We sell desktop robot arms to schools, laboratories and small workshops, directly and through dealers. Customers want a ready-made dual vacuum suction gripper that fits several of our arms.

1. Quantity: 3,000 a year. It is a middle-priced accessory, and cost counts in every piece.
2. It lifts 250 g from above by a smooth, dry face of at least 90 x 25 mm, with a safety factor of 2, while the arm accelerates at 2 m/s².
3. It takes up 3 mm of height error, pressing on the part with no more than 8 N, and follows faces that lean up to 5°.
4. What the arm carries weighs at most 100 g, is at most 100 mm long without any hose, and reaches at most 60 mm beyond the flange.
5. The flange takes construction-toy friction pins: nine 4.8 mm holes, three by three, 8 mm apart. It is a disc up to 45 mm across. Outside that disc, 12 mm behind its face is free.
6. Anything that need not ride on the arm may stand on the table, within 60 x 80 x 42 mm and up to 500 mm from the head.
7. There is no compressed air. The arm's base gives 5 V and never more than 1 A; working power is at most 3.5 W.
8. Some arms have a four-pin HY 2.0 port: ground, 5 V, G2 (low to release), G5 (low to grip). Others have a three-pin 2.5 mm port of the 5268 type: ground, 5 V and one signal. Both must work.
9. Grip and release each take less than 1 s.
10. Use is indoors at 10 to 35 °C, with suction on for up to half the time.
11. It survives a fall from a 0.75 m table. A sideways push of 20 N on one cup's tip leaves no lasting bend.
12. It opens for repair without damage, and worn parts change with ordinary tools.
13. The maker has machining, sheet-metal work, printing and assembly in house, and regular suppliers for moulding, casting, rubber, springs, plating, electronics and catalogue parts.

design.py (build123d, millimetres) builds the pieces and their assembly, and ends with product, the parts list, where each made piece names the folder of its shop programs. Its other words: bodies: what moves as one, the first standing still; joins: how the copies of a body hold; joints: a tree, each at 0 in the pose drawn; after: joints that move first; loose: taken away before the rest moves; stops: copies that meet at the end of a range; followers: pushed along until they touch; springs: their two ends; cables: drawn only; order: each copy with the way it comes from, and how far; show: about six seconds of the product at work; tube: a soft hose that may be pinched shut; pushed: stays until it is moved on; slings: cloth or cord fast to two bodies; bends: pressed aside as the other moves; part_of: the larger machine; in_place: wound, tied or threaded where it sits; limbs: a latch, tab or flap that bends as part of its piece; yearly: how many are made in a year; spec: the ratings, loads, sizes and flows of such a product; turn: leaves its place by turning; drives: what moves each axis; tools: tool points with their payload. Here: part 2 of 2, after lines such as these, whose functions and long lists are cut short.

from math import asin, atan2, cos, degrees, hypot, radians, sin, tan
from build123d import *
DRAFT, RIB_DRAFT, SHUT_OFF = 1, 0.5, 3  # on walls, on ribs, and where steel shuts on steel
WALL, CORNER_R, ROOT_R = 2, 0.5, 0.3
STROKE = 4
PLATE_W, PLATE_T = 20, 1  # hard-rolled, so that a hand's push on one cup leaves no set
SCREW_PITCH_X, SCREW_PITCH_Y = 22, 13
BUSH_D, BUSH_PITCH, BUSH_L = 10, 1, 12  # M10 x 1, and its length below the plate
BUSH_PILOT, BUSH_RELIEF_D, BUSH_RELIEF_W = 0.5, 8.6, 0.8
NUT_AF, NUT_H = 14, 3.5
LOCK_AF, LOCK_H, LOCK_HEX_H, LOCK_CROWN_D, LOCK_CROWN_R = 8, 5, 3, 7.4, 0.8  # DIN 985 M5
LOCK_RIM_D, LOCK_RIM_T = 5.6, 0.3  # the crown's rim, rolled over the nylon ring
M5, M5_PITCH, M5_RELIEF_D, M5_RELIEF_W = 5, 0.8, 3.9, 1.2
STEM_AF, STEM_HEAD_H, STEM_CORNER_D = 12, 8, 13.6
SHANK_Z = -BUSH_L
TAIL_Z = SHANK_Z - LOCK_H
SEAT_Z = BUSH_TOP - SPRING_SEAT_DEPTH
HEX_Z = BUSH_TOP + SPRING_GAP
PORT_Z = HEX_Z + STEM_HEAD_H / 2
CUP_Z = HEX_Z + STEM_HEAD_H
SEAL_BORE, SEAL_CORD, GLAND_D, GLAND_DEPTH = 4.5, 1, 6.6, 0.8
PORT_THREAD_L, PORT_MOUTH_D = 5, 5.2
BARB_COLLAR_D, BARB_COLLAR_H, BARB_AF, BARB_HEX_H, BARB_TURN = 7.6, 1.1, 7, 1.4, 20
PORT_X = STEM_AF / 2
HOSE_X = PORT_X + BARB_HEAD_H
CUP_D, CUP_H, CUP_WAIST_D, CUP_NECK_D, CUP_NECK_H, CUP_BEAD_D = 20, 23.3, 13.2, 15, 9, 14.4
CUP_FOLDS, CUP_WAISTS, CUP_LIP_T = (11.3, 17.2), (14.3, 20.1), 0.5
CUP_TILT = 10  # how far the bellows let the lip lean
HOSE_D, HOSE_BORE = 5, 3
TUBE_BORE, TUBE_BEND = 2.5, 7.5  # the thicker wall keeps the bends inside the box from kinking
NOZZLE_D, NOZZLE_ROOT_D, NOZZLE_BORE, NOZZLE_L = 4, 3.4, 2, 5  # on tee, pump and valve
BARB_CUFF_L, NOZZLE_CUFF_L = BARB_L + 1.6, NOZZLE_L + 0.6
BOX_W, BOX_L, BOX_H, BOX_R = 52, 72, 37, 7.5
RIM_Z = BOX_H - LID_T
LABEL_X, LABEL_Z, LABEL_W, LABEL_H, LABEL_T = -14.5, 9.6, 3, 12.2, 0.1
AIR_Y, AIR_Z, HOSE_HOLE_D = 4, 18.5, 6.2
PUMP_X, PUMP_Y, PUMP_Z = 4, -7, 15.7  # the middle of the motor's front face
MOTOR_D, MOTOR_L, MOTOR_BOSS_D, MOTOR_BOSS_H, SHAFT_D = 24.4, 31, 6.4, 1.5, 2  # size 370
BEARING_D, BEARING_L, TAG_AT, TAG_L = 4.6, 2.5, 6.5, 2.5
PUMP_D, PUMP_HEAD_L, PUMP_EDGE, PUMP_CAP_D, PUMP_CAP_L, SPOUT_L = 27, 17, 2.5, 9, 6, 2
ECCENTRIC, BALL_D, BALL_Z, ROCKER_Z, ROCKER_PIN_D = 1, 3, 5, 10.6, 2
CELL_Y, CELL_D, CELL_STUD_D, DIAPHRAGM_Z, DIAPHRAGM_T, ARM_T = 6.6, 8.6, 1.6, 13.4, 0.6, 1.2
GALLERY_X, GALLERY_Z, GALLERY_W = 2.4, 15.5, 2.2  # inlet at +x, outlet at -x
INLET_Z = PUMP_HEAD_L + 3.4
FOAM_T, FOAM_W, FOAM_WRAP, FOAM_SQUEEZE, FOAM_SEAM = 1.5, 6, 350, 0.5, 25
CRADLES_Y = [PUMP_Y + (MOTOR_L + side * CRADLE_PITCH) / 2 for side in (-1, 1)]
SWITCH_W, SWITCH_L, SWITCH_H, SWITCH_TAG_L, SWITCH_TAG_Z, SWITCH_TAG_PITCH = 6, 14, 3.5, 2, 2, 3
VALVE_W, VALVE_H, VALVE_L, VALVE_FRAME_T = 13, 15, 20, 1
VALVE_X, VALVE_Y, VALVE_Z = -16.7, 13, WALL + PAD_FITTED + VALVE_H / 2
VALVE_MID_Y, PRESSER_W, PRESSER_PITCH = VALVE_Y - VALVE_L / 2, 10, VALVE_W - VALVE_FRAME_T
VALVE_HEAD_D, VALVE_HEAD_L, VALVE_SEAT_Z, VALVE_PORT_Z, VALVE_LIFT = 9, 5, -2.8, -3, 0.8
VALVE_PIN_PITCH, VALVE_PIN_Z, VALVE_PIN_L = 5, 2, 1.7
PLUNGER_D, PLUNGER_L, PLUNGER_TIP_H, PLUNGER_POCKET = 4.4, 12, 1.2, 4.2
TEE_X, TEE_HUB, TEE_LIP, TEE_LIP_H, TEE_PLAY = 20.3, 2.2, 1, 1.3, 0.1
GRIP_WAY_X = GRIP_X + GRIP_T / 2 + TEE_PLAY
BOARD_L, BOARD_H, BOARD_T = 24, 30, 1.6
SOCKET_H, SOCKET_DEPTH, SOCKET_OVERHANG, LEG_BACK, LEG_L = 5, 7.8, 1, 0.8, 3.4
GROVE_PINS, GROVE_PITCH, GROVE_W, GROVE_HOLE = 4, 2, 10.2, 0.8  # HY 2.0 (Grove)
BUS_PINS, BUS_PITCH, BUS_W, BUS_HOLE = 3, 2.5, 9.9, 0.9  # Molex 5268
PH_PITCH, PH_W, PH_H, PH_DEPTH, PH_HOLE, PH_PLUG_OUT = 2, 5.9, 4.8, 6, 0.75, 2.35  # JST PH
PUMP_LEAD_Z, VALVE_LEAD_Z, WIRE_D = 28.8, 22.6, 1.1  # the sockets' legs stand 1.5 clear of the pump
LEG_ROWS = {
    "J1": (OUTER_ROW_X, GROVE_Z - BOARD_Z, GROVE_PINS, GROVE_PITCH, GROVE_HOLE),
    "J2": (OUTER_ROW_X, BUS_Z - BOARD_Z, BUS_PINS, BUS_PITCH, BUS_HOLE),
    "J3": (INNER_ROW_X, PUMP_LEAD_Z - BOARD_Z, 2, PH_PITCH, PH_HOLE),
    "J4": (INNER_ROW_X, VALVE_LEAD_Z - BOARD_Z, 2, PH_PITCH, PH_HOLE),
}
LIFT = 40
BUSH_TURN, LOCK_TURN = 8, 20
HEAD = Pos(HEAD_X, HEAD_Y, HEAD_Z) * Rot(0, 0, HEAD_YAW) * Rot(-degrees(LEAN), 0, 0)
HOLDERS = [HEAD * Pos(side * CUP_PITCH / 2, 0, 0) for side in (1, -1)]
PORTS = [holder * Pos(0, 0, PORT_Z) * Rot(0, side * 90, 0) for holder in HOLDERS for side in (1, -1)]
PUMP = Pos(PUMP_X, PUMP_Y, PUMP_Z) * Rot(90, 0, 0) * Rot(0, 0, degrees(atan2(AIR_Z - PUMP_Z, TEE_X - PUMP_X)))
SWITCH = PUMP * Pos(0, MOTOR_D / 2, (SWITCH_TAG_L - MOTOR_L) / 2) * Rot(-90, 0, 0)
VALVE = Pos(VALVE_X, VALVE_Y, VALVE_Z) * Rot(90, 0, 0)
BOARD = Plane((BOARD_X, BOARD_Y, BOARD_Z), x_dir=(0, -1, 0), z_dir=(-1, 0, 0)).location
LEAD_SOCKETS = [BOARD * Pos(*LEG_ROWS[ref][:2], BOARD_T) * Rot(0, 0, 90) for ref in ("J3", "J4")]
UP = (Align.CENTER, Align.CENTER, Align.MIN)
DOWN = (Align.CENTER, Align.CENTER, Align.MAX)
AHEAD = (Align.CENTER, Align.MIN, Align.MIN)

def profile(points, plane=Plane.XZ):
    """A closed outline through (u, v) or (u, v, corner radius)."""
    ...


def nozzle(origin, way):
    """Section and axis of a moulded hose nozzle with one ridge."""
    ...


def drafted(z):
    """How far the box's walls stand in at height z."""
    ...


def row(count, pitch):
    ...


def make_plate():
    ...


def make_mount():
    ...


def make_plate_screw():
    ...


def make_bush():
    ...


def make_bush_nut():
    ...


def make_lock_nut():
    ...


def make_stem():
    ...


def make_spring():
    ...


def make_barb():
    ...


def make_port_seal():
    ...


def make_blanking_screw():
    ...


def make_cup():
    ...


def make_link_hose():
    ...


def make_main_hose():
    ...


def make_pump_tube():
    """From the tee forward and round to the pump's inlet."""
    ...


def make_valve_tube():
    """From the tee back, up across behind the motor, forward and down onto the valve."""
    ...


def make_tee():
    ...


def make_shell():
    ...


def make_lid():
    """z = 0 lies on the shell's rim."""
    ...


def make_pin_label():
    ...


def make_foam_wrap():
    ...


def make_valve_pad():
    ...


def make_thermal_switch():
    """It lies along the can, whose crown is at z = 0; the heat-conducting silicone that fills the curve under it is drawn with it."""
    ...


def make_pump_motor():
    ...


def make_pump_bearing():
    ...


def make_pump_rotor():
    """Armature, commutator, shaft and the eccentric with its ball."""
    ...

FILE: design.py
def make_pump_rocker():
    """The eccentric's ball runs in its fork; its arms work the two cells in turn."""
    with BuildPart() as rocker:
        Cylinder(ROCKER_PIN_D / 2, PUMP_D - 3, rotation=(0, 90, 0))
        Box(5, 2 * CELL_Y + 4, ARM_T)
        with GridLocations(0, 2 * CELL_Y, 1, 2):
            Hole(CELL_STUD_D / 2)
        with Locations((0, 0, 0.9)):
            Box(6, BALL_D + 2, ROCKER_Z - BALL_Z + 1.7, align=DOWN)
        with Locations((0, 0, BALL_Z - ROCKER_Z + 2)):
            Box(6, BALL_D + 0.06, 4, align=DOWN, mode=Mode.SUBTRACT)
    return rocker.part


def make_pump_diaphragm():
    depth = DIAPHRAGM_Z - ROCKER_Z - ARM_T / 2
    with BuildPart() as diaphragm:
        Cylinder(PUMP_D / 2 - 1, DIAPHRAGM_T, align=UP)
        with GridLocations(0, 2 * CELL_Y, 1, 2):
            Cone(2.4, CELL_D / 2 + 0.4, depth, align=DOWN)
            Cylinder(CELL_STUD_D / 2, depth + ARM_T, align=DOWN)
            with Locations((0, 0, -depth - ARM_T)):
                Cone(0.6, 1.3, 0.8, align=DOWN)
            with Locations((0, 0, DIAPHRAGM_T)):
                Cone(2.1, CELL_D / 2, depth, align=DOWN, mode=Mode.SUBTRACT)
    return diaphragm.part


def make_pump_head():
    """Crankcase, valve plate and ports; the flap valves in its four cell ports are left out."""
    r, cap, top = PUMP_D / 2, PUMP_CAP_D / 2, PUMP_HEAD_L + PUMP_CAP_L
    face = DIAPHRAGM_Z + DIAPHRAGM_T
    with BuildPart() as head:
        revolve(profile([(MOTOR_BOSS_D / 2, 0), (r, 0, 0.5), (r, PUMP_HEAD_L, PUMP_EDGE), (cap, PUMP_HEAD_L), (cap, top, 0.5), (0, top), (0, face),
                         (r - 1, face), (r - 1, DIAPHRAGM_Z), (r - 2, DIAPHRAGM_Z), (r - 2, MOTOR_BOSS_H), (MOTOR_BOSS_D / 2, MOTOR_BOSS_H)]), Axis.Z)
        with Locations((0, 0, top)):
            Cylinder(NOZZLE_ROOT_D / 2, SPOUT_L, align=UP)
        revolve(*nozzle((cap, 0, INLET_Z), (1, 0, 0)))
        with Locations((0, 0, ROCKER_Z)):
            Cylinder(ROCKER_PIN_D / 2 + 0.03, PUMP_D - 2.8, rotation=(0, 90, 0), mode=Mode.SUBTRACT)
        with Locations((0, 0, face)), GridLocations(2 * GALLERY_X, 2 * CELL_Y, 2, 2):
            Cylinder(0.9, GALLERY_Z - face, align=UP, mode=Mode.SUBTRACT)
        with Locations((0, 0, GALLERY_Z)), GridLocations(2 * GALLERY_X, 0, 2, 1):
            Box(GALLERY_W, 2 * CELL_Y + GALLERY_W, 1.6, mode=Mode.SUBTRACT)
            Box(NOZZLE_BORE, GALLERY_W, INLET_Z - GALLERY_Z + GALLERY_W / 2, align=UP, mode=Mode.SUBTRACT)
        with Locations((GALLERY_X, 0, INLET_Z)):
            Cylinder(NOZZLE_BORE / 2, cap + NOZZLE_L, rotation=(0, 90, 0), align=UP, mode=Mode.SUBTRACT)
        with Locations((-GALLERY_X / 2, 0, INLET_Z)):
            Box(GALLERY_X, GALLERY_W, GALLERY_W, mode=Mode.SUBTRACT)
        with Locations((0, 0, INLET_Z - NOZZLE_BORE / 2)):
            Cylinder(NOZZLE_BORE / 2 - 0.05, PUMP_CAP_L + NOZZLE_L, align=UP, mode=Mode.SUBTRACT)
    return head.part


# ---- Bought vent valve: z = 0 is the frame's rear face, the vent points to -z and the nozzle to +y

def make_valve_frame():
    t, core_z = VALVE_FRAME_T, VALVE_SEAT_Z + PLUNGER_TIP_H + PLUNGER_L + VALVE_LIFT
    with BuildPart() as frame:
        with BuildSketch(Plane.XZ):
            with Locations((0, VALVE_L / 2)):
                RectangleRounded(VALVE_W, VALVE_L, t)
                Rectangle(VALVE_W - 2 * t, VALVE_L - 2 * t, mode=Mode.SUBTRACT)
        extrude(amount=VALVE_H / 2, both=True)
        Cylinder(PLUNGER_D / 2 + 0.8, t, align=UP, mode=Mode.SUBTRACT)
        with Locations((0, 0, core_z)):
            Cylinder(PLUNGER_D / 2 + 0.1, VALVE_L - t - core_z, align=UP)
    return frame.part


def make_valve_coil():
    """Bobbin with its winding and two pins, and the port head with seat, nozzle and vent."""
    t, bore, head, coil = VALVE_FRAME_T, PLUNGER_D / 2 + 0.1, VALVE_HEAD_D / 2, VALVE_W / 2 - VALVE_FRAME_T - 0.2
    with BuildPart() as body:
        revolve(profile([(0, -VALVE_HEAD_L), (head, -VALVE_HEAD_L, 0.5), (head, 0), (bore + 0.7, 0), (bore + 0.7, t), (coil, t), (coil, VALVE_L - t),
                         (bore, VALVE_L - t), (bore, -1), (3.4, -1), (3.4, VALVE_SEAT_Z - 0.8), (1.7, VALVE_SEAT_Z - 0.8), (1.4, VALVE_SEAT_Z),
                         (0, VALVE_SEAT_Z)]), Axis.Z)
        revolve(*nozzle((0, head, VALVE_PORT_Z), (0, 1, 0)))
        with Locations((0, 0, VALVE_SEAT_Z)):
            Cylinder(NOZZLE_BORE / 2, VALVE_HEAD_L, align=DOWN, mode=Mode.SUBTRACT)
        with Locations((0, bore, VALVE_PORT_Z)):
            Cylinder(NOZZLE_BORE / 2, head + NOZZLE_L, rotation=(-90, 0, 0), align=UP, mode=Mode.SUBTRACT)
        with Locations((0, VALVE_H / 2 - 2.2, VALVE_PIN_Z)):
            Box(VALVE_PIN_PITCH + 2, 3.6, 2)
        with Locations((0, VALVE_H / 2, VALVE_PIN_Z)), GridLocations(VALVE_PIN_PITCH, 0, 2, 1):
            Box(0.6, 2 * VALVE_PIN_L, 0.6)
    return body.part


def make_valve_plunger():
    with BuildPart() as plunger:
        Cylinder(PLUNGER_D / 2, PLUNGER_L, align=UP)
        with Locations((0, 0, PLUNGER_L)):
            Cylinder(1.4, PLUNGER_POCKET, align=DOWN, mode=Mode.SUBTRACT)
    return plunger.part


def make_valve_tip():
    with BuildPart() as tip:
        Cylinder(PLUNGER_D / 2 - 0.2, PLUNGER_TIP_H + 0.2, align=DOWN)
    return tip.part


def make_valve_spring():
    with BuildPart() as spring:
        Cylinder(1.25, PLUNGER_POCKET + VALVE_LIFT, align=UP)
        Hole(1)
    return spring.part


# ---- Board and connectors. A socket stands on z = 0 with its legs at y = 0 and its mouth toward +y.

def make_board():
    with BuildPart() as board:
        with BuildSketch():
            Rectangle(BOARD_L, BOARD_H)
            for x, y, count, pitch, hole in LEG_ROWS.values():
                with Locations(*[(x, y + v) for v in row(count, pitch)]):
                    Circle(hole / 2, mode=Mode.SUBTRACT)
        extrude(amount=BOARD_T)
    return board.part


def contact(x, height, reach, size):
    """The side view of a bent square pin at x."""
    s = size / 2
    return profile([(-s, -LEG_L), (s, -LEG_L), (s, height - s), (reach, height - s), (reach, height + s), (-s, height + s)], Plane.YZ.offset(x))


def make_grove_socket():
    mouth, wall = LEG_BACK + SOCKET_DEPTH, 0.6
    with BuildPart() as socket:
        with Locations((0, LEG_BACK, 0)):
            Box(GROVE_W, SOCKET_DEPTH, SOCKET_H, align=AHEAD)
            Box(GROVE_W - 3, SOCKET_DEPTH, 0.3, align=AHEAD, mode=Mode.SUBTRACT)
            with Locations((0, 0, 0.3), (0, 0, SOCKET_H - 1)):
                Box(GROVE_W + 2, SOCKET_DEPTH - 2, 1, align=AHEAD)
        with Locations((0, mouth - 6, wall + 0.3)):
            Box(GROVE_W - 2 * wall, 6, SOCKET_H - 2 * wall - 0.3, align=AHEAD, mode=Mode.SUBTRACT)
            Box(GROVE_W - 4, 6, SOCKET_H, align=AHEAD, mode=Mode.SUBTRACT)
        with Locations(*[(side * (GROVE_W - 3.5) / 2, mouth - 6, SOCKET_H - 1.2) for side in (1, -1)]):
            Box(0.5, 6, 0.8, align=AHEAD)
        for x in row(GROVE_PINS, GROVE_PITCH):
            extrude(contact(x, 2.2, mouth - 1.8, 0.5), 0.25, both=True)
    return socket.part


def make_bus_socket():
    mouth, wall, half = LEG_BACK + SOCKET_DEPTH, 0.6, BUS_W / 2
    shroud = lambda w, cut, y: profile([(w - half, w), (half - w, w), (half - w, SOCKET_H - w - cut), (half - w - cut, SOCKET_H - w),
                                        (w + cut - half, SOCKET_H - w), (w - half, SOCKET_H - w - cut)], Plane.XZ.offset(-y))
    with BuildPart() as socket:
        extrude(shroud(0, 1.2, mouth), SOCKET_DEPTH, dir=(0, -1, 0))
        extrude(shroud(wall, 0.9, mouth), 6, dir=(0, -1, 0), mode=Mode.SUBTRACT)
        with Locations((0, mouth - 4, 2)):
            Box(BUS_W, 4, 0.4, align=AHEAD, mode=Mode.SUBTRACT)
        for x in row(BUS_PINS, BUS_PITCH):
            extrude(contact(x, 2.8, mouth - 1.2, 0.6), 0.3, both=True)
    return socket.part


def make_lead_socket():
    with BuildPart() as socket:
        with Locations((0, LEG_BACK, 0)):
            Box(PH_W, PH_DEPTH, PH_H, align=AHEAD)
        with Locations((0, LEG_BACK + 1.5, 0.5)):
            Box(PH_W - 1, PH_DEPTH, PH_H - 1, align=AHEAD, mode=Mode.SUBTRACT)
            Box(1.2, PH_DEPTH, PH_H, align=AHEAD, mode=Mode.SUBTRACT)
        for x in row(2, PH_PITCH):
            extrude(contact(x, PH_H / 2, PH_DEPTH - 0.5, 0.5), 0.25, both=True)
    return socket.part


def make_lead_plug():
    with BuildPart() as plug:
        with Locations((0, LEG_BACK + 1.5, 0.5)):
            Box(PH_W - 0.96, PH_DEPTH - 1.5, PH_H - 1, align=AHEAD)
            Box(1, PH_DEPTH - 1.5, PH_H - 0.5, align=AHEAD)
        with Locations((0, LEG_BACK + PH_DEPTH, 0.3)):
            Box(PH_W - 0.1, PH_PLUG_OUT, PH_H - 0.3, align=AHEAD)
        with Locations(*[(x, 0, PH_H / 2 - 0.25) for x in row(2, PH_PITCH)]):
            Box(0.5, PH_DEPTH, 0.5, align=AHEAD, mode=Mode.SUBTRACT)
    return plug.part


PLUNGER = VALVE * Pos(0, 0, VALVE_SEAT_Z + PLUNGER_TIP_H)
OUTER_SOCKETS = [BOARD * Pos(*LEG_ROWS[ref][:2], 0) * Rot(180, 0, 0) * Rot(0, 0, -90) for ref in ("J1", "J2")]

if __name__ == "__main__":
    plate_screw, bush, bush_nut, lock_nut, stem = make_plate_screw(), make_bush(), make_bush_nut(), make_lock_nut(), make_stem()
    spring, barb, port_seal, cup = make_spring(), make_barb(), make_port_seal(), make_cup()
    pump_bearing, foam_wrap, valve_pad = make_pump_bearing(), make_foam_wrap(), make_valve_pad()
    lead_socket, lead_plug = make_lead_socket(), make_lead_plug()
    assembly = Compound(children=[
        Pos() * make_shell(),  # Shell-1
        Pos(0, 0, RIM_Z) * make_lid(),  # Lid-1
        Pos(LABEL_X, drafted(LABEL_Z) - BOX_L / 2, LABEL_Z) * Rot(90 + DRAFT, 0, 0) * make_pin_label(),  # Pin label-1
        PUMP * make_pump_motor(),  # Pump motor-1
        *[PUMP * Pos(0, 0, z) * pump_bearing for z in (-1, -MOTOR_L - 1)],  # Pump bearing
        PUMP * make_pump_rotor(),  # Pump rotor-1
        PUMP * make_pump_head(),  # Pump head-1
        PUMP * Pos(0, 0, ROCKER_Z) * make_pump_rocker(),  # Pump rocker-1
        PUMP * Pos(0, 0, DIAPHRAGM_Z) * make_pump_diaphragm(),  # Pump diaphragm-1
        SWITCH * make_thermal_switch(),  # Thermal switch-1
        *[PUMP * Pos(0, 0, PUMP_Y - y) * Rot(0, 0, FOAM_SEAM) * foam_wrap for y in CRADLES_Y],  # Foam wrap
        *[Pos(VALVE_X, VALVE_MID_Y, z) * valve_pad for z in (WALL, VALVE_Z + VALVE_H / 2)],  # Valve pad
        VALVE * make_valve_frame(),  # Valve frame-1
        VALVE * make_valve_coil(),  # Valve coil-1
        PLUNGER * make_valve_plunger(),  # Valve plunger-1
        PLUNGER * make_valve_tip(),  # Valve tip-1
        PLUNGER * Pos(0, 0, PLUNGER_L - PLUNGER_POCKET) * make_valve_spring(),  # Valve spring-1
        Pos(TEE_X, AIR_Y, AIR_Z) * make_tee(),  # Tee-1
        Pos() * make_pump_tube(),  # Pump tube-1
        Pos() * make_valve_tube(),  # Valve tube-1
        BOARD * make_board(),  # Driver board-1
        OUTER_SOCKETS[0] * make_grove_socket(),  # Control socket-1
        OUTER_SOCKETS[1] * make_bus_socket(),  # Bus socket-1
        *[place * lead_socket for place in LEAD_SOCKETS],  # Lead socket
        *[place * lead_plug for place in LEAD_SOCKETS],  # Lead plug
        HEAD * make_mount(),  # Mount-1
        HEAD * make_plate(),  # Plate-1
        *[HEAD * Pos(x, y, PLATE_T) * plate_screw for x in row(2, SCREW_PITCH_X) for y in row(2, SCREW_PITCH_Y)],  # Plate screw
        *[holder * Rot(0, 0, BUSH_TURN) * bush for holder in HOLDERS],  # Bush
        *[holder * Pos(0, 0, -NUT_H) * bush_nut for holder in HOLDERS],  # Bush nut
        *[holder * Pos(0, 0, SEAT_Z) * spring for holder in HOLDERS],  # Spring
        *[holder * Rot(0, 0, 90) * stem for holder in HOLDERS],  # Stem
        *[holder * Pos(0, 0, -BUSH_L) * Rot(180, 0, LOCK_TURN) * lock_nut for holder in HOLDERS],  # Lock nut
        *[port * Pos(0, 0, PORT_X + GLAND_DEPTH / 2) * port_seal for port in PORTS],  # Port seal
        *[port * Pos(0, 0, PORT_X) * Rot(0, 0, BARB_TURN) * barb for port in PORTS[:3]],  # Barb
        PORTS[3] * Pos(0, 0, PORT_X) * make_blanking_screw(),  # Blanking screw-1
        *[holder * Pos(0, 0, CUP_Z) * cup for holder in HOLDERS],  # Cup
        PORTS[1] * Pos(0, 0, HOSE_X) * make_link_hose(),  # Link hose-1
        Pos() * make_main_hose(),  # Main hose-1
    ])


def spot(place, x=0, y=0, z=0):
    return list((place * Pos(x, y, z)).position)


def toward(place, x=0, y=0, z=0):
    return list((place * Pos(x, y, z)).position - place.position)


def thread(male, d, pitch, start, end):
    return {"male": male, "d": d, "pitch": pitch, "from": start, "to": end}


def lead(socket, pin, colour, *route):
    """One core from the back of its plug to a terminal."""
    start = spot(socket, row(2, PH_PITCH)[pin], LEG_BACK + PH_DEPTH + PH_PLUG_OUT, PH_H / 2)
    return {"d": WIRE_D, "finish": f"{colour} plastic", "through": [["box", start, [0, 1, 0]], *[["box", *p] for p in route]]}


def sealed(k, fitting):
    """The steps that put an O-ring on its fitting and both into port k."""
    out = toward(PORTS[k - 1], z=1)
    return [{"group": f"port {k}", "steps": [{"put": [fitting]}, {"put": [f"Port seal-{k}"], "from": [-v for v in out], "travel": 10}]},
            {"put": [f"@port {k}"], "from": out, "travel": 10}]


PUMP_NAME = "diaphragm vacuum pump with 370 motor, 5 V 2.3 W, 2 L/min, -50 kPa"
VALVE_NAME = "solenoid air valve 0520, normally closed, 5 V 1.1 W, for vacuum to -50 kPa"
HOSE_NAME, TUBE_NAME = f"silicone hose {HOSE_BORE} x {HOSE_D}", f"silicone hose {TUBE_BORE} x {HOSE_D}"
GREY, SILICONE, NICKEL = "#8d9292 plastic", "translucent #ecebe8 plastic", "nickel"
AXIS_X, AXIS_Z = toward(HEAD, x=1), toward(HEAD, z=1)
INWARD = toward(HEAD, z=-1)
PUMP_PARTS = ["Pump motor-1", "Pump bearing-1", "Pump bearing-2", "Pump rotor-1", "Pump head-1", "Pump rocker-1", "Pump diaphragm-1"]
VALVE_PARTS = ["Valve frame-1", "Valve coil-1", "Valve plunger-1", "Valve tip-1", "Valve spring-1"]
# Tilted so far about the hose hole, the tee's nozzle is pushed into it by this length.
SWING, SWING_AT, SWING_IN = 32, [(GRIP_WAY_X + BOX_W / 2 - drafted(AIR_Z)) / 2, AIR_Y, AIR_Z], 4.5
TAGS = [spot(PUMP, side * TAG_AT, TAG_AT, -MOTOR_L - TAG_L) for side in (-1, 1)]
SWITCH_TAGS = [spot(SWITCH, x, SWITCH_L / 2 + SWITCH_TAG_L, SWITCH_TAG_Z) for x in row(2, SWITCH_TAG_PITCH)]
PINS = [spot(VALVE, x, VALVE_H / 2 + VALVE_PIN_L, VALVE_PIN_Z) for x in row(2, VALVE_PIN_PITCH)]

product = {
    "name": "Dual vacuum suction gripper",
    "yearly": 3000,

    "part_of": "desktop robot arm",
    "pieces": {
        "Shell": {"folder": "shell", "material": "ABS", "finish": GREY},
        "Lid": {"folder": "lid", "material": "ABS", "finish": GREY},
        "Mount": {"folder": "mount", "material": "ABS", "finish": "#161616 plastic"},
        "Plate": {"folder": "plate", "material": "stainless spring steel 301", "finish": "stainless steel"},
        "Bush": {"folder": "bush", "material": "brass C360", "finish": NICKEL,
                 "threads": [thread(True, BUSH_D, BUSH_PITCH, [0, 0, PLATE_T - BUSH_PILOT - BUSH_RELIEF_W], [0, 0, -BUSH_L])]},
        "Bush nut": {"bought": "thin bulkhead nut M10 x 1, 14 across flats", "material": "brass C360", "finish": NICKEL, "grams": 2.6,
                     "threads": [thread(False, BUSH_D, BUSH_PITCH, [0, 0, 0], [0, 0, NUT_H])]},
        "Stem": {"folder": "stem", "material": "brass C360", "finish": NICKEL,
                 "threads": [thread(True, M5, M5_PITCH, [0, 0, SHANK_Z - M5_RELIEF_W], [0, 0, TAIL_Z]),
                             thread(False, M5, M5_PITCH, [0, -STEM_AF / 2, PORT_Z], [0, STEM_AF / 2, PORT_Z])]},
        "Barb": {"bought": "hose barb M5 for hose of 3 mm bore, with O-ring recess", "material": "brass C360", "finish": NICKEL, "grams": 1.6,
                 "threads": [thread(True, M5, M5_PITCH, [0, 0, -M5_RELIEF_W], [0, 0, -PORT_THREAD_L])]},
        "Spring": {"folder": "spring", "material": "stainless steel 304", "finish": "stainless steel"},
        "Cup": {"folder": "cup", "material": "silicone", "finish": SILICONE},
        "Foam wrap": {"folder": "foam_wrap", "material": "foam", "finish": "black foam"},
        "Valve pad": {"folder": "valve_pad", "material": "foam", "finish": "black foam"},
        "Driver board": {"folder": "driver_board", "material": "FR4", "finish": "black plastic"},
        "Plate screw": {"bought": "TAPPING 2.2x9.5", "finish": "blackened steel"},
        "Lock nut": {"bought": "nylon-insert nut DIN 985 M5", "material": "mild steel S235", "finish": "zinc steel", "grams": 1.1,
                     "threads": [thread(False, M5, M5_PITCH, [0, 0, 0], [0, 0, LOCK_H - LOCK_RIM_T])]},
        "Blanking screw": {"bought": "button-head blanking screw M5 x 5, with O-ring recess", "material": "stainless steel 304", "finish": "stainless steel",
                           "grams": 1.6, "threads": [thread(True, M5, M5_PITCH, [0, 0, -M5_RELIEF_W], [0, 0, -PORT_THREAD_L])]},
        "Port seal": {"bought": f"ORING {SEAL_BORE}x{SEAL_CORD}", "material": "rubber NBR", "finish": "black rubber"},
        "Link hose": {"bought": HOSE_NAME + ", 43 long", "material": "silicone", "finish": SILICONE, "tube": HOSE_D},
        "Main hose": {"bought": HOSE_NAME + ", 650 long", "material": "silicone", "finish": SILICONE, "tube": HOSE_D},
        "Pump tube": {"bought": TUBE_NAME + ", 37 long", "material": "silicone", "finish": SILICONE, "tube": HOSE_D},
        "Valve tube": {"bought": TUBE_NAME + ", 80 long", "material": "silicone", "finish": SILICONE, "tube": HOSE_D},
        "Tee": {"bought": "barbed tee for hose of 3 mm bore", "material": "PP", "finish": "white plastic"},
        "Pump motor": {"bought": PUMP_NAME, "material": "mild steel S235", "finish": "zinc steel", "grams": 31},
        "Pump bearing": {"bought": PUMP_NAME, "material": "sintered bronze", "finish": "bronze", "grams": 0.2},
        "Pump rotor": {"bought": PUMP_NAME, "material": "copper", "finish": "copper", "grams": 20},
        "Pump head": {"bought": PUMP_NAME, "material": "ABS", "finish": "white plastic", "grams": 6},
        "Pump rocker": {"bought": PUMP_NAME, "material": "acetal (POM)", "finish": "black plastic", "grams": 0.5},
        "Pump diaphragm": {"bought": PUMP_NAME, "material": "rubber EPDM", "finish": "black rubber", "grams": 0.6},
        "Thermal switch": {"bought": "bimetal thermal switch, normally closed, opens at 80 +/- 5 C, 1 A, 14 x 6 x 3.5", "material": "PBT-GF30",
                           "finish": "black plastic", "grams": 0.8},
        "Valve frame": {"bought": VALVE_NAME, "material": "mild steel S235", "finish": "zinc steel", "grams": 7.5},
        "Valve coil": {"bought": VALVE_NAME, "material": "PBT-GF30", "finish": "blue plastic", "grams": 6},
        "Valve plunger": {"bought": VALVE_NAME, "material": "stainless steel 430", "finish": "stainless steel", "grams": 1.2},
        "Valve tip": {"bought": VALVE_NAME, "material": "silicone", "finish": "red rubber"},
        "Valve spring": {"bought": VALVE_NAME, "material": "stainless steel 304", "finish": "stainless steel", "grams": 0.02},
        "Control socket": {"bought": "HY 2.0 (Grove) header, 4 pins, side entry", "material": "PA6", "finish": "white plastic", "grams": 0.4},
        "Bus socket": {"bought": "Molex 5268 header, 3 pins, side entry", "material": "PA6", "finish": "#e6e0cf plastic", "grams": 0.4},
        "Lead socket": {"bought": "JST S2B-PH-K header", "material": "PA6", "finish": "white plastic", "grams": 0.15},
        "Lead plug": {"bought": "JST PHR-2 plug with crimped contacts", "material": "PA6", "finish": "white plastic", "grams": 0.15},
        "Pin label": {"bought": "self-adhesive film label 3 x 12", "material": "PET", "finish": "#6f6a66 plastic"},
    },
    "bodies": {
        "box": ["Shell-1"],
        "head": ["Mount-1", "Plate-1", *[f"Plate screw-{k}" for k in (1, 2, 3, 4)], "Bush-1", "Bush-2", "Bush nut-1", "Bush nut-2", "Spring-1", "Spring-2"],
        "holder 1": ["Stem-1", "Lock nut-1", "Port seal-1", "Port seal-2", "Barb-1", "Barb-2", "Cup-1", "Link hose-1"],
        "holder 2": ["Stem-2", "Lock nut-2", "Port seal-3", "Port seal-4", "Barb-3", "Blanking screw-1", "Cup-2"],
        "rotor": ["Pump rotor-1"],
        "rocker": ["Pump rocker-1"],
        "plunger": ["Valve plunger-1", "Valve tip-1"],
    },
    # Every thread is tightened on a face: the tail nuts on the stems' shoulders, the bush nuts on the plate, the fittings on the stems' flats.
    "joins": [
        ["Lid-1", "Shell-1", "snap"],
        # Label and foam are self-adhesive
        ["Pin label-1", "Shell-1", "glue"], ["Valve pad-1", "Shell-1", "glue"], ["Valve pad-2", "Valve frame-1", "glue"],
        *[[f"Foam wrap-{k}", "Pump motor-1", "glue"] for k in (1, 2)],
        # Heat-conducting silicone
        ["Thermal switch-1", "Pump motor-1", "glue"],
        # Hoses and cups are stretched over ridges, and the plugs hold by their friction locks
        ["Pump tube-1", "Pump head-1", "press"], ["Pump tube-1", "Tee-1", "press"], ["Valve tube-1", "Valve coil-1", "press"],
        ["Valve tube-1", "Tee-1", "press"], ["Main hose-1", "Tee-1", "press"], ["Link hose-1", "Barb-2", "press"],
        *[[socket, "Driver board-1", "solder"] for socket in ("Control socket-1", "Bus socket-1", "Lead socket-1", "Lead socket-2")],
        *[[f"Lead plug-{k}", f"Lead socket-{k}", "press"] for k in (1, 2)],
        *[[f"Cup-{k}", f"Stem-{k}", "press"] for k in (1, 2)],
    ],
    "joints": [
        {"name": "lift", "type": "slide", "on": "box", "moves": "head", "at": spot(HEAD), "axis": [0, 0, 1], "range": [0, LIFT], "loose": True},
        *[{"name": f"stem {k}", "type": "slide", "on": "head", "moves": f"holder {k}", "at": spot(holder), "axis": INWARD,
           "range": [0, STROKE], "after": {"lift": 10}} for k, holder in enumerate(HOLDERS, 1)],
        {"name": "pump", "type": "hinge", "on": "box", "moves": "rotor", "at": spot(PUMP), "axis": toward(PUMP, z=1)},
        {"name": "rocker", "type": "hinge", "on": "box", "moves": "rocker", "at": spot(PUMP, z=ROCKER_Z), "axis": toward(PUMP, x=1), "range": [-11, 11]},
        {"name": "vent", "type": "slide", "on": "box", "moves": "plunger", "at": spot(PLUNGER), "axis": toward(VALVE, z=1), "range": [0, VALVE_LIFT]},
    ],
    "stops": [
        *[{"joint": f"stem {k}", "at": 0, "between": [f"Lock nut-{k}", f"Bush-{k}"]} for k in (1, 2)],
        *[{"joint": f"stem {k}", "at": STROKE, "between": [f"Stem-{k}", f"Bush-{k}"]} for k in (1, 2)],
        {"joint": "vent", "at": 0, "between": ["Valve tip-1", "Valve coil-1"]},
        {"joint": "vent", "at": VALVE_LIFT, "between": ["Valve plunger-1", "Valve frame-1"]},
    ],
    "limbs": [{"name": f"bellows {k}", "of": f"Cup-{k}", "box": [[-CUP_D, -CUP_D, CUP_WAISTS[0]], [CUP_D, CUP_D, CUP_H + 1]],
               "at": spot(holder, z=CUP_Z + CUP_WAISTS[0]), "axis": AXIS_X, "range": [-CUP_TILT, CUP_TILT]} for k, holder in enumerate(HOLDERS, 1)],
    "followers": [{"joint": "rocker", "between": ["Pump rocker-1", "Pump rotor-1"], "pushed": True}],
    "bends": [["Pump diaphragm-1", "Pump rocker-1"]],
    # Both are hoses, stretched over a barb at each end
    "slings": [["Link hose-1", "holder 1", "holder 2"], ["Main hose-1", "box", "holder 1"]],
    "springs": [
        *[{"copy": f"Spring-{k}", "from": ["head", spot(holder, z=SEAT_Z)], "to": [f"holder {k}", spot(holder, z=HEX_Z)]} for k, holder in enumerate(HOLDERS, 1)],
        {"copy": "Valve spring-1", "from": ["box", spot(PLUNGER, z=PLUNGER_L + VALVE_LIFT)], "to": ["plunger", spot(PLUNGER, z=PLUNGER_L - PLUNGER_POCKET)]},
    ],
    # The head has no drive; these are the pump's motor, 6.7 mN m an ampere with its peak at the board's limit, and the valve's solenoid.
    "drives": [
        {"joint": "pump", "by": ["Pump motor-1", "Pump rotor-1"], "rated": 0.003, "peak": 0.0047, "speed": 24000},
        {"joint": "vent", "by": ["Valve coil-1", "Valve plunger-1"], "rated": 1.5, "peak": 2.5, "speed": 40},
    ],
    "tools": [{"on": "Plate-1", "at": spot(HEAD, z=CUP_Z + CUP_H), "payload_kg": 0.25}],
    # One rail: 5 V, 1 A from the arm's base, by the control socket J1 (GND, 5V, G2, G5); the resettable fuse F1 guards against a short.
    # The three-pin socket J2 (GND, 5V, GRIP) works the box by one wire: low runs the pump, and on its release the vent opens for 1.2 s.
    # Pump motor, 0.45 A running: MOSFET Q3, on while G5 or GRIP is low; lead socket J3, red and black cores.
    # The black core runs through the thermal switch on the motor's can.
    # The board holds the start to 0.7 A, and after 0.5 s folds a stalled pump's current back to about 0.1 A until the signal is released.
    # Vent valve, 0.22 A: MOSFET Q4, on while G2 is low; lead socket J4, orange and blue cores. Start and valve together take 0.96 A at most.
    # There is no brake, encoder, sensor or stop button: the arm stops the pump by its signal or its supply.
    "cables": [
        lead(LEAD_SOCKETS[0], 0, "red", [[-15.5, 5, 27.5], [0.1, 1, 0]], [[-10, 19, 25], [0.2, 1, -0.2]], [[-8, 25.5, 23], [0.6, 0.8, -0.3]],
             [TAGS[0], [1, -0.1, -0.4]]),
        lead(LEAD_SOCKETS[0], 1, "black", [[-15.5, 5, 29.8], [0.1, 1, 0]], [[-8, 14.5, 30], [1, 0.45, 0]], [SWITCH_TAGS[0], [1, 0.1, -0.1]]),
        # From the thermal switch round the lid's saddles to the motor
        {"d": WIRE_D, "finish": "black plastic", "through": [
            ["box", SWITCH_TAGS[1], [1, 0, 0]], ["box", [10, 16, 30.2], [1, 0, 0]], ["box", [15, 21.5, 28], [0, 1, -0.1]],
            ["box", TAGS[1], [-1, 0.1, -0.5]]]},
        lead(LEAD_SOCKETS[1], 0, "orange", [[-18.5, 4, 22.5], [-0.1, 1, 0]], [PINS[0], [0, 0.6, -0.8]]),
        lead(LEAD_SOCKETS[1], 1, "blue", [[-14.8, 4, 23.8], [0.1, 1, 0]], [PINS[1], [0, 0.6, -0.8]]),
    ],
    "order": [
        {"put": ["Shell-1"]},
        {"put": ["Valve pad-1"], "from": [0, 0, 1], "travel": 40},
        {"put": VALVE_PARTS, "from": [0, 0, 1], "travel": 40},
        {"put": ["Valve pad-2"], "from": [0, 0, 1], "travel": 25},
        # Pump, tee and both tubes are plumbed on the bench.
        {"group": "pump", "steps": [
            {"put": PUMP_PARTS},
            {"put": ["Thermal switch-1"], "from": toward(PUMP, y=1), "travel": 10},
            {"put": ["Foam wrap-1", "Foam wrap-2"], "in_place": "wound"}]},
        {"group": "air set", "steps": [
            {"put": ["Tee-1"]},
            {"put": ["Pump tube-1"], "from": [0, -1, 0], "travel": 10},
            {"put": ["Valve tube-1"], "from": [0, 1, 0], "travel": 10},
            {"put": ["@pump"], "from": toward(PUMP, x=-1), "travel": 10}]},
        # The tee is hooked into the hose hole and the set swung down. The last tube end is pushed straight down onto the seated valve,
        # with 4 free for a jaw on each side, and the main hose from outside onto the seated tee; all joints are in view for the leak test.
        {"put": ["@air set"], "turn": {"at": SWING_AT, "axis": [0, 1, 0], "angle": SWING}, "path": [toward(Rot(0, SWING, 0), x=-SWING_IN), [0, 0, 40]]},
        {"put": ["Main hose-1"], "from": [1, 0, 0], "travel": 10},
        {"group": "board", "steps": [
            {"put": ["Driver board-1"]},
            *[{"put": [f"Lead socket-{k}"], "from": [-1, 0, 0], "travel": 8} for k in (1, 2)],
            {"put": ["Control socket-1", "Bus socket-1"], "from": [1, 0, 0], "travel": 8}]},
        {"put": ["@board"], "from": [0, 0, 1], "travel": 40},
        {"put": ["Lead plug-1", "Lead plug-2"], "path": [[0, 7, 0], [0, 0, 20]]},
        {"put": ["Lid-1"], "from": [0, 0, 1], "travel": 20},
        {"put": ["Pin label-1"], "from": [0, -1, 0], "travel": 10},
        {"group": "holder 1", "steps": [{"put": ["Stem-1"]}, *sealed(1, "Barb-1"), *sealed(2, "Barb-2")]},
        {"group": "holder 2", "steps": [{"put": ["Stem-2"]}, *sealed(3, "Barb-3"), *sealed(4, "Blanking screw-1")]},
        {"group": "holders", "steps": [
            {"put": ["@holder 1"]},
            {"put": ["Link hose-1"], "from": toward(HEAD, x=-1), "travel": 10},
            {"put": ["@holder 2"], "from": toward(HEAD, x=-1), "travel": 10}]},
        {"group": "head", "steps": [
            {"put": ["Mount-1"]},
            {"put": ["Plate-1"], "from": AXIS_Z, "travel": 10},
            {"put": [f"Plate screw-{k}" for k in (1, 2, 3, 4)], "from": AXIS_Z, "travel": 12},
            {"put": ["Bush-1", "Bush-2"], "from": AXIS_Z, "travel": 18},
            {"put": ["Bush nut-1", "Bush nut-2"], "from": INWARD, "travel": 18},
            {"put": ["Spring-1", "Spring-2"], "from": AXIS_Z, "travel": 10},
            {"put": ["@holders"], "from": AXIS_Z, "travel": 35},
            {"put": ["Lock nut-1", "Lock nut-2"], "from": INWARD, "travel": 10},
            {"put": ["Cup-1", "Cup-2"], "from": AXIS_Z, "travel": 12}]},
        {"put": ["@head"], "path": [toward(HEAD, x=-BARB_CUFF_L), [0, 0, 30]]},
    ],
    # Two waists of 12 bore hold 11 N at -50 kPa, against the 5.9 N that 250 g needs with a safety factor of 2.
    "spec": {
        "grams": 210, "volts": 5, "watts": 3.5,
        "loads": [{"on": f"Cup-{k}", "newtons": 3, "way": AXIS_Z, "at": spot(holder, z=CUP_Z + CUP_H)} for k, holder in enumerate(HOLDERS, 1)],
        # The 0.5 bar is below the room's pressure
        "flows": [
            *[{"of": "air", "bar": 0.5, "in": spot(holder, z=CUP_Z + CUP_H - 1), "out": spot(PUMP, z=PUMP_HEAD_L + PUMP_CAP_L + SPOUT_L - 0.5), "bore": 1.5}
              for holder in HOLDERS],
            {"of": "air", "bar": 0.5, "in": spot(VALVE, z=0.5 - VALVE_HEAD_L), "out": spot(HOLDERS[0], z=CUP_Z + CUP_H - 1),
             "open": {"vent": VALVE_LIFT}, "shut": {"vent": 0}, "bore": 0.7},
        ],
    },
    "show": [
        {"move": {"lift": LIFT / 2}, "seconds": 0.8},
        {"move": {"stem 1": STROKE, "stem 2": STROKE / 2, "bellows 1": CUP_TILT, "bellows 2": CUP_TILT}, "seconds": 1},
        {"move": {"pump": 1440, "stem 2": STROKE}, "seconds": 1.2, "steady": True},
        {"move": {"pump": 3240, "lift": LIFT, "stem 1": 0, "stem 2": 0}, "seconds": 1.5, "steady": True},
        {"move": {"vent": VALVE_LIFT, "bellows 1": 0, "bellows 2": 0}, "seconds": 0.6},
        {"move": {"vent": 0, "lift": 0}, "seconds": 1.1},
    ],
}
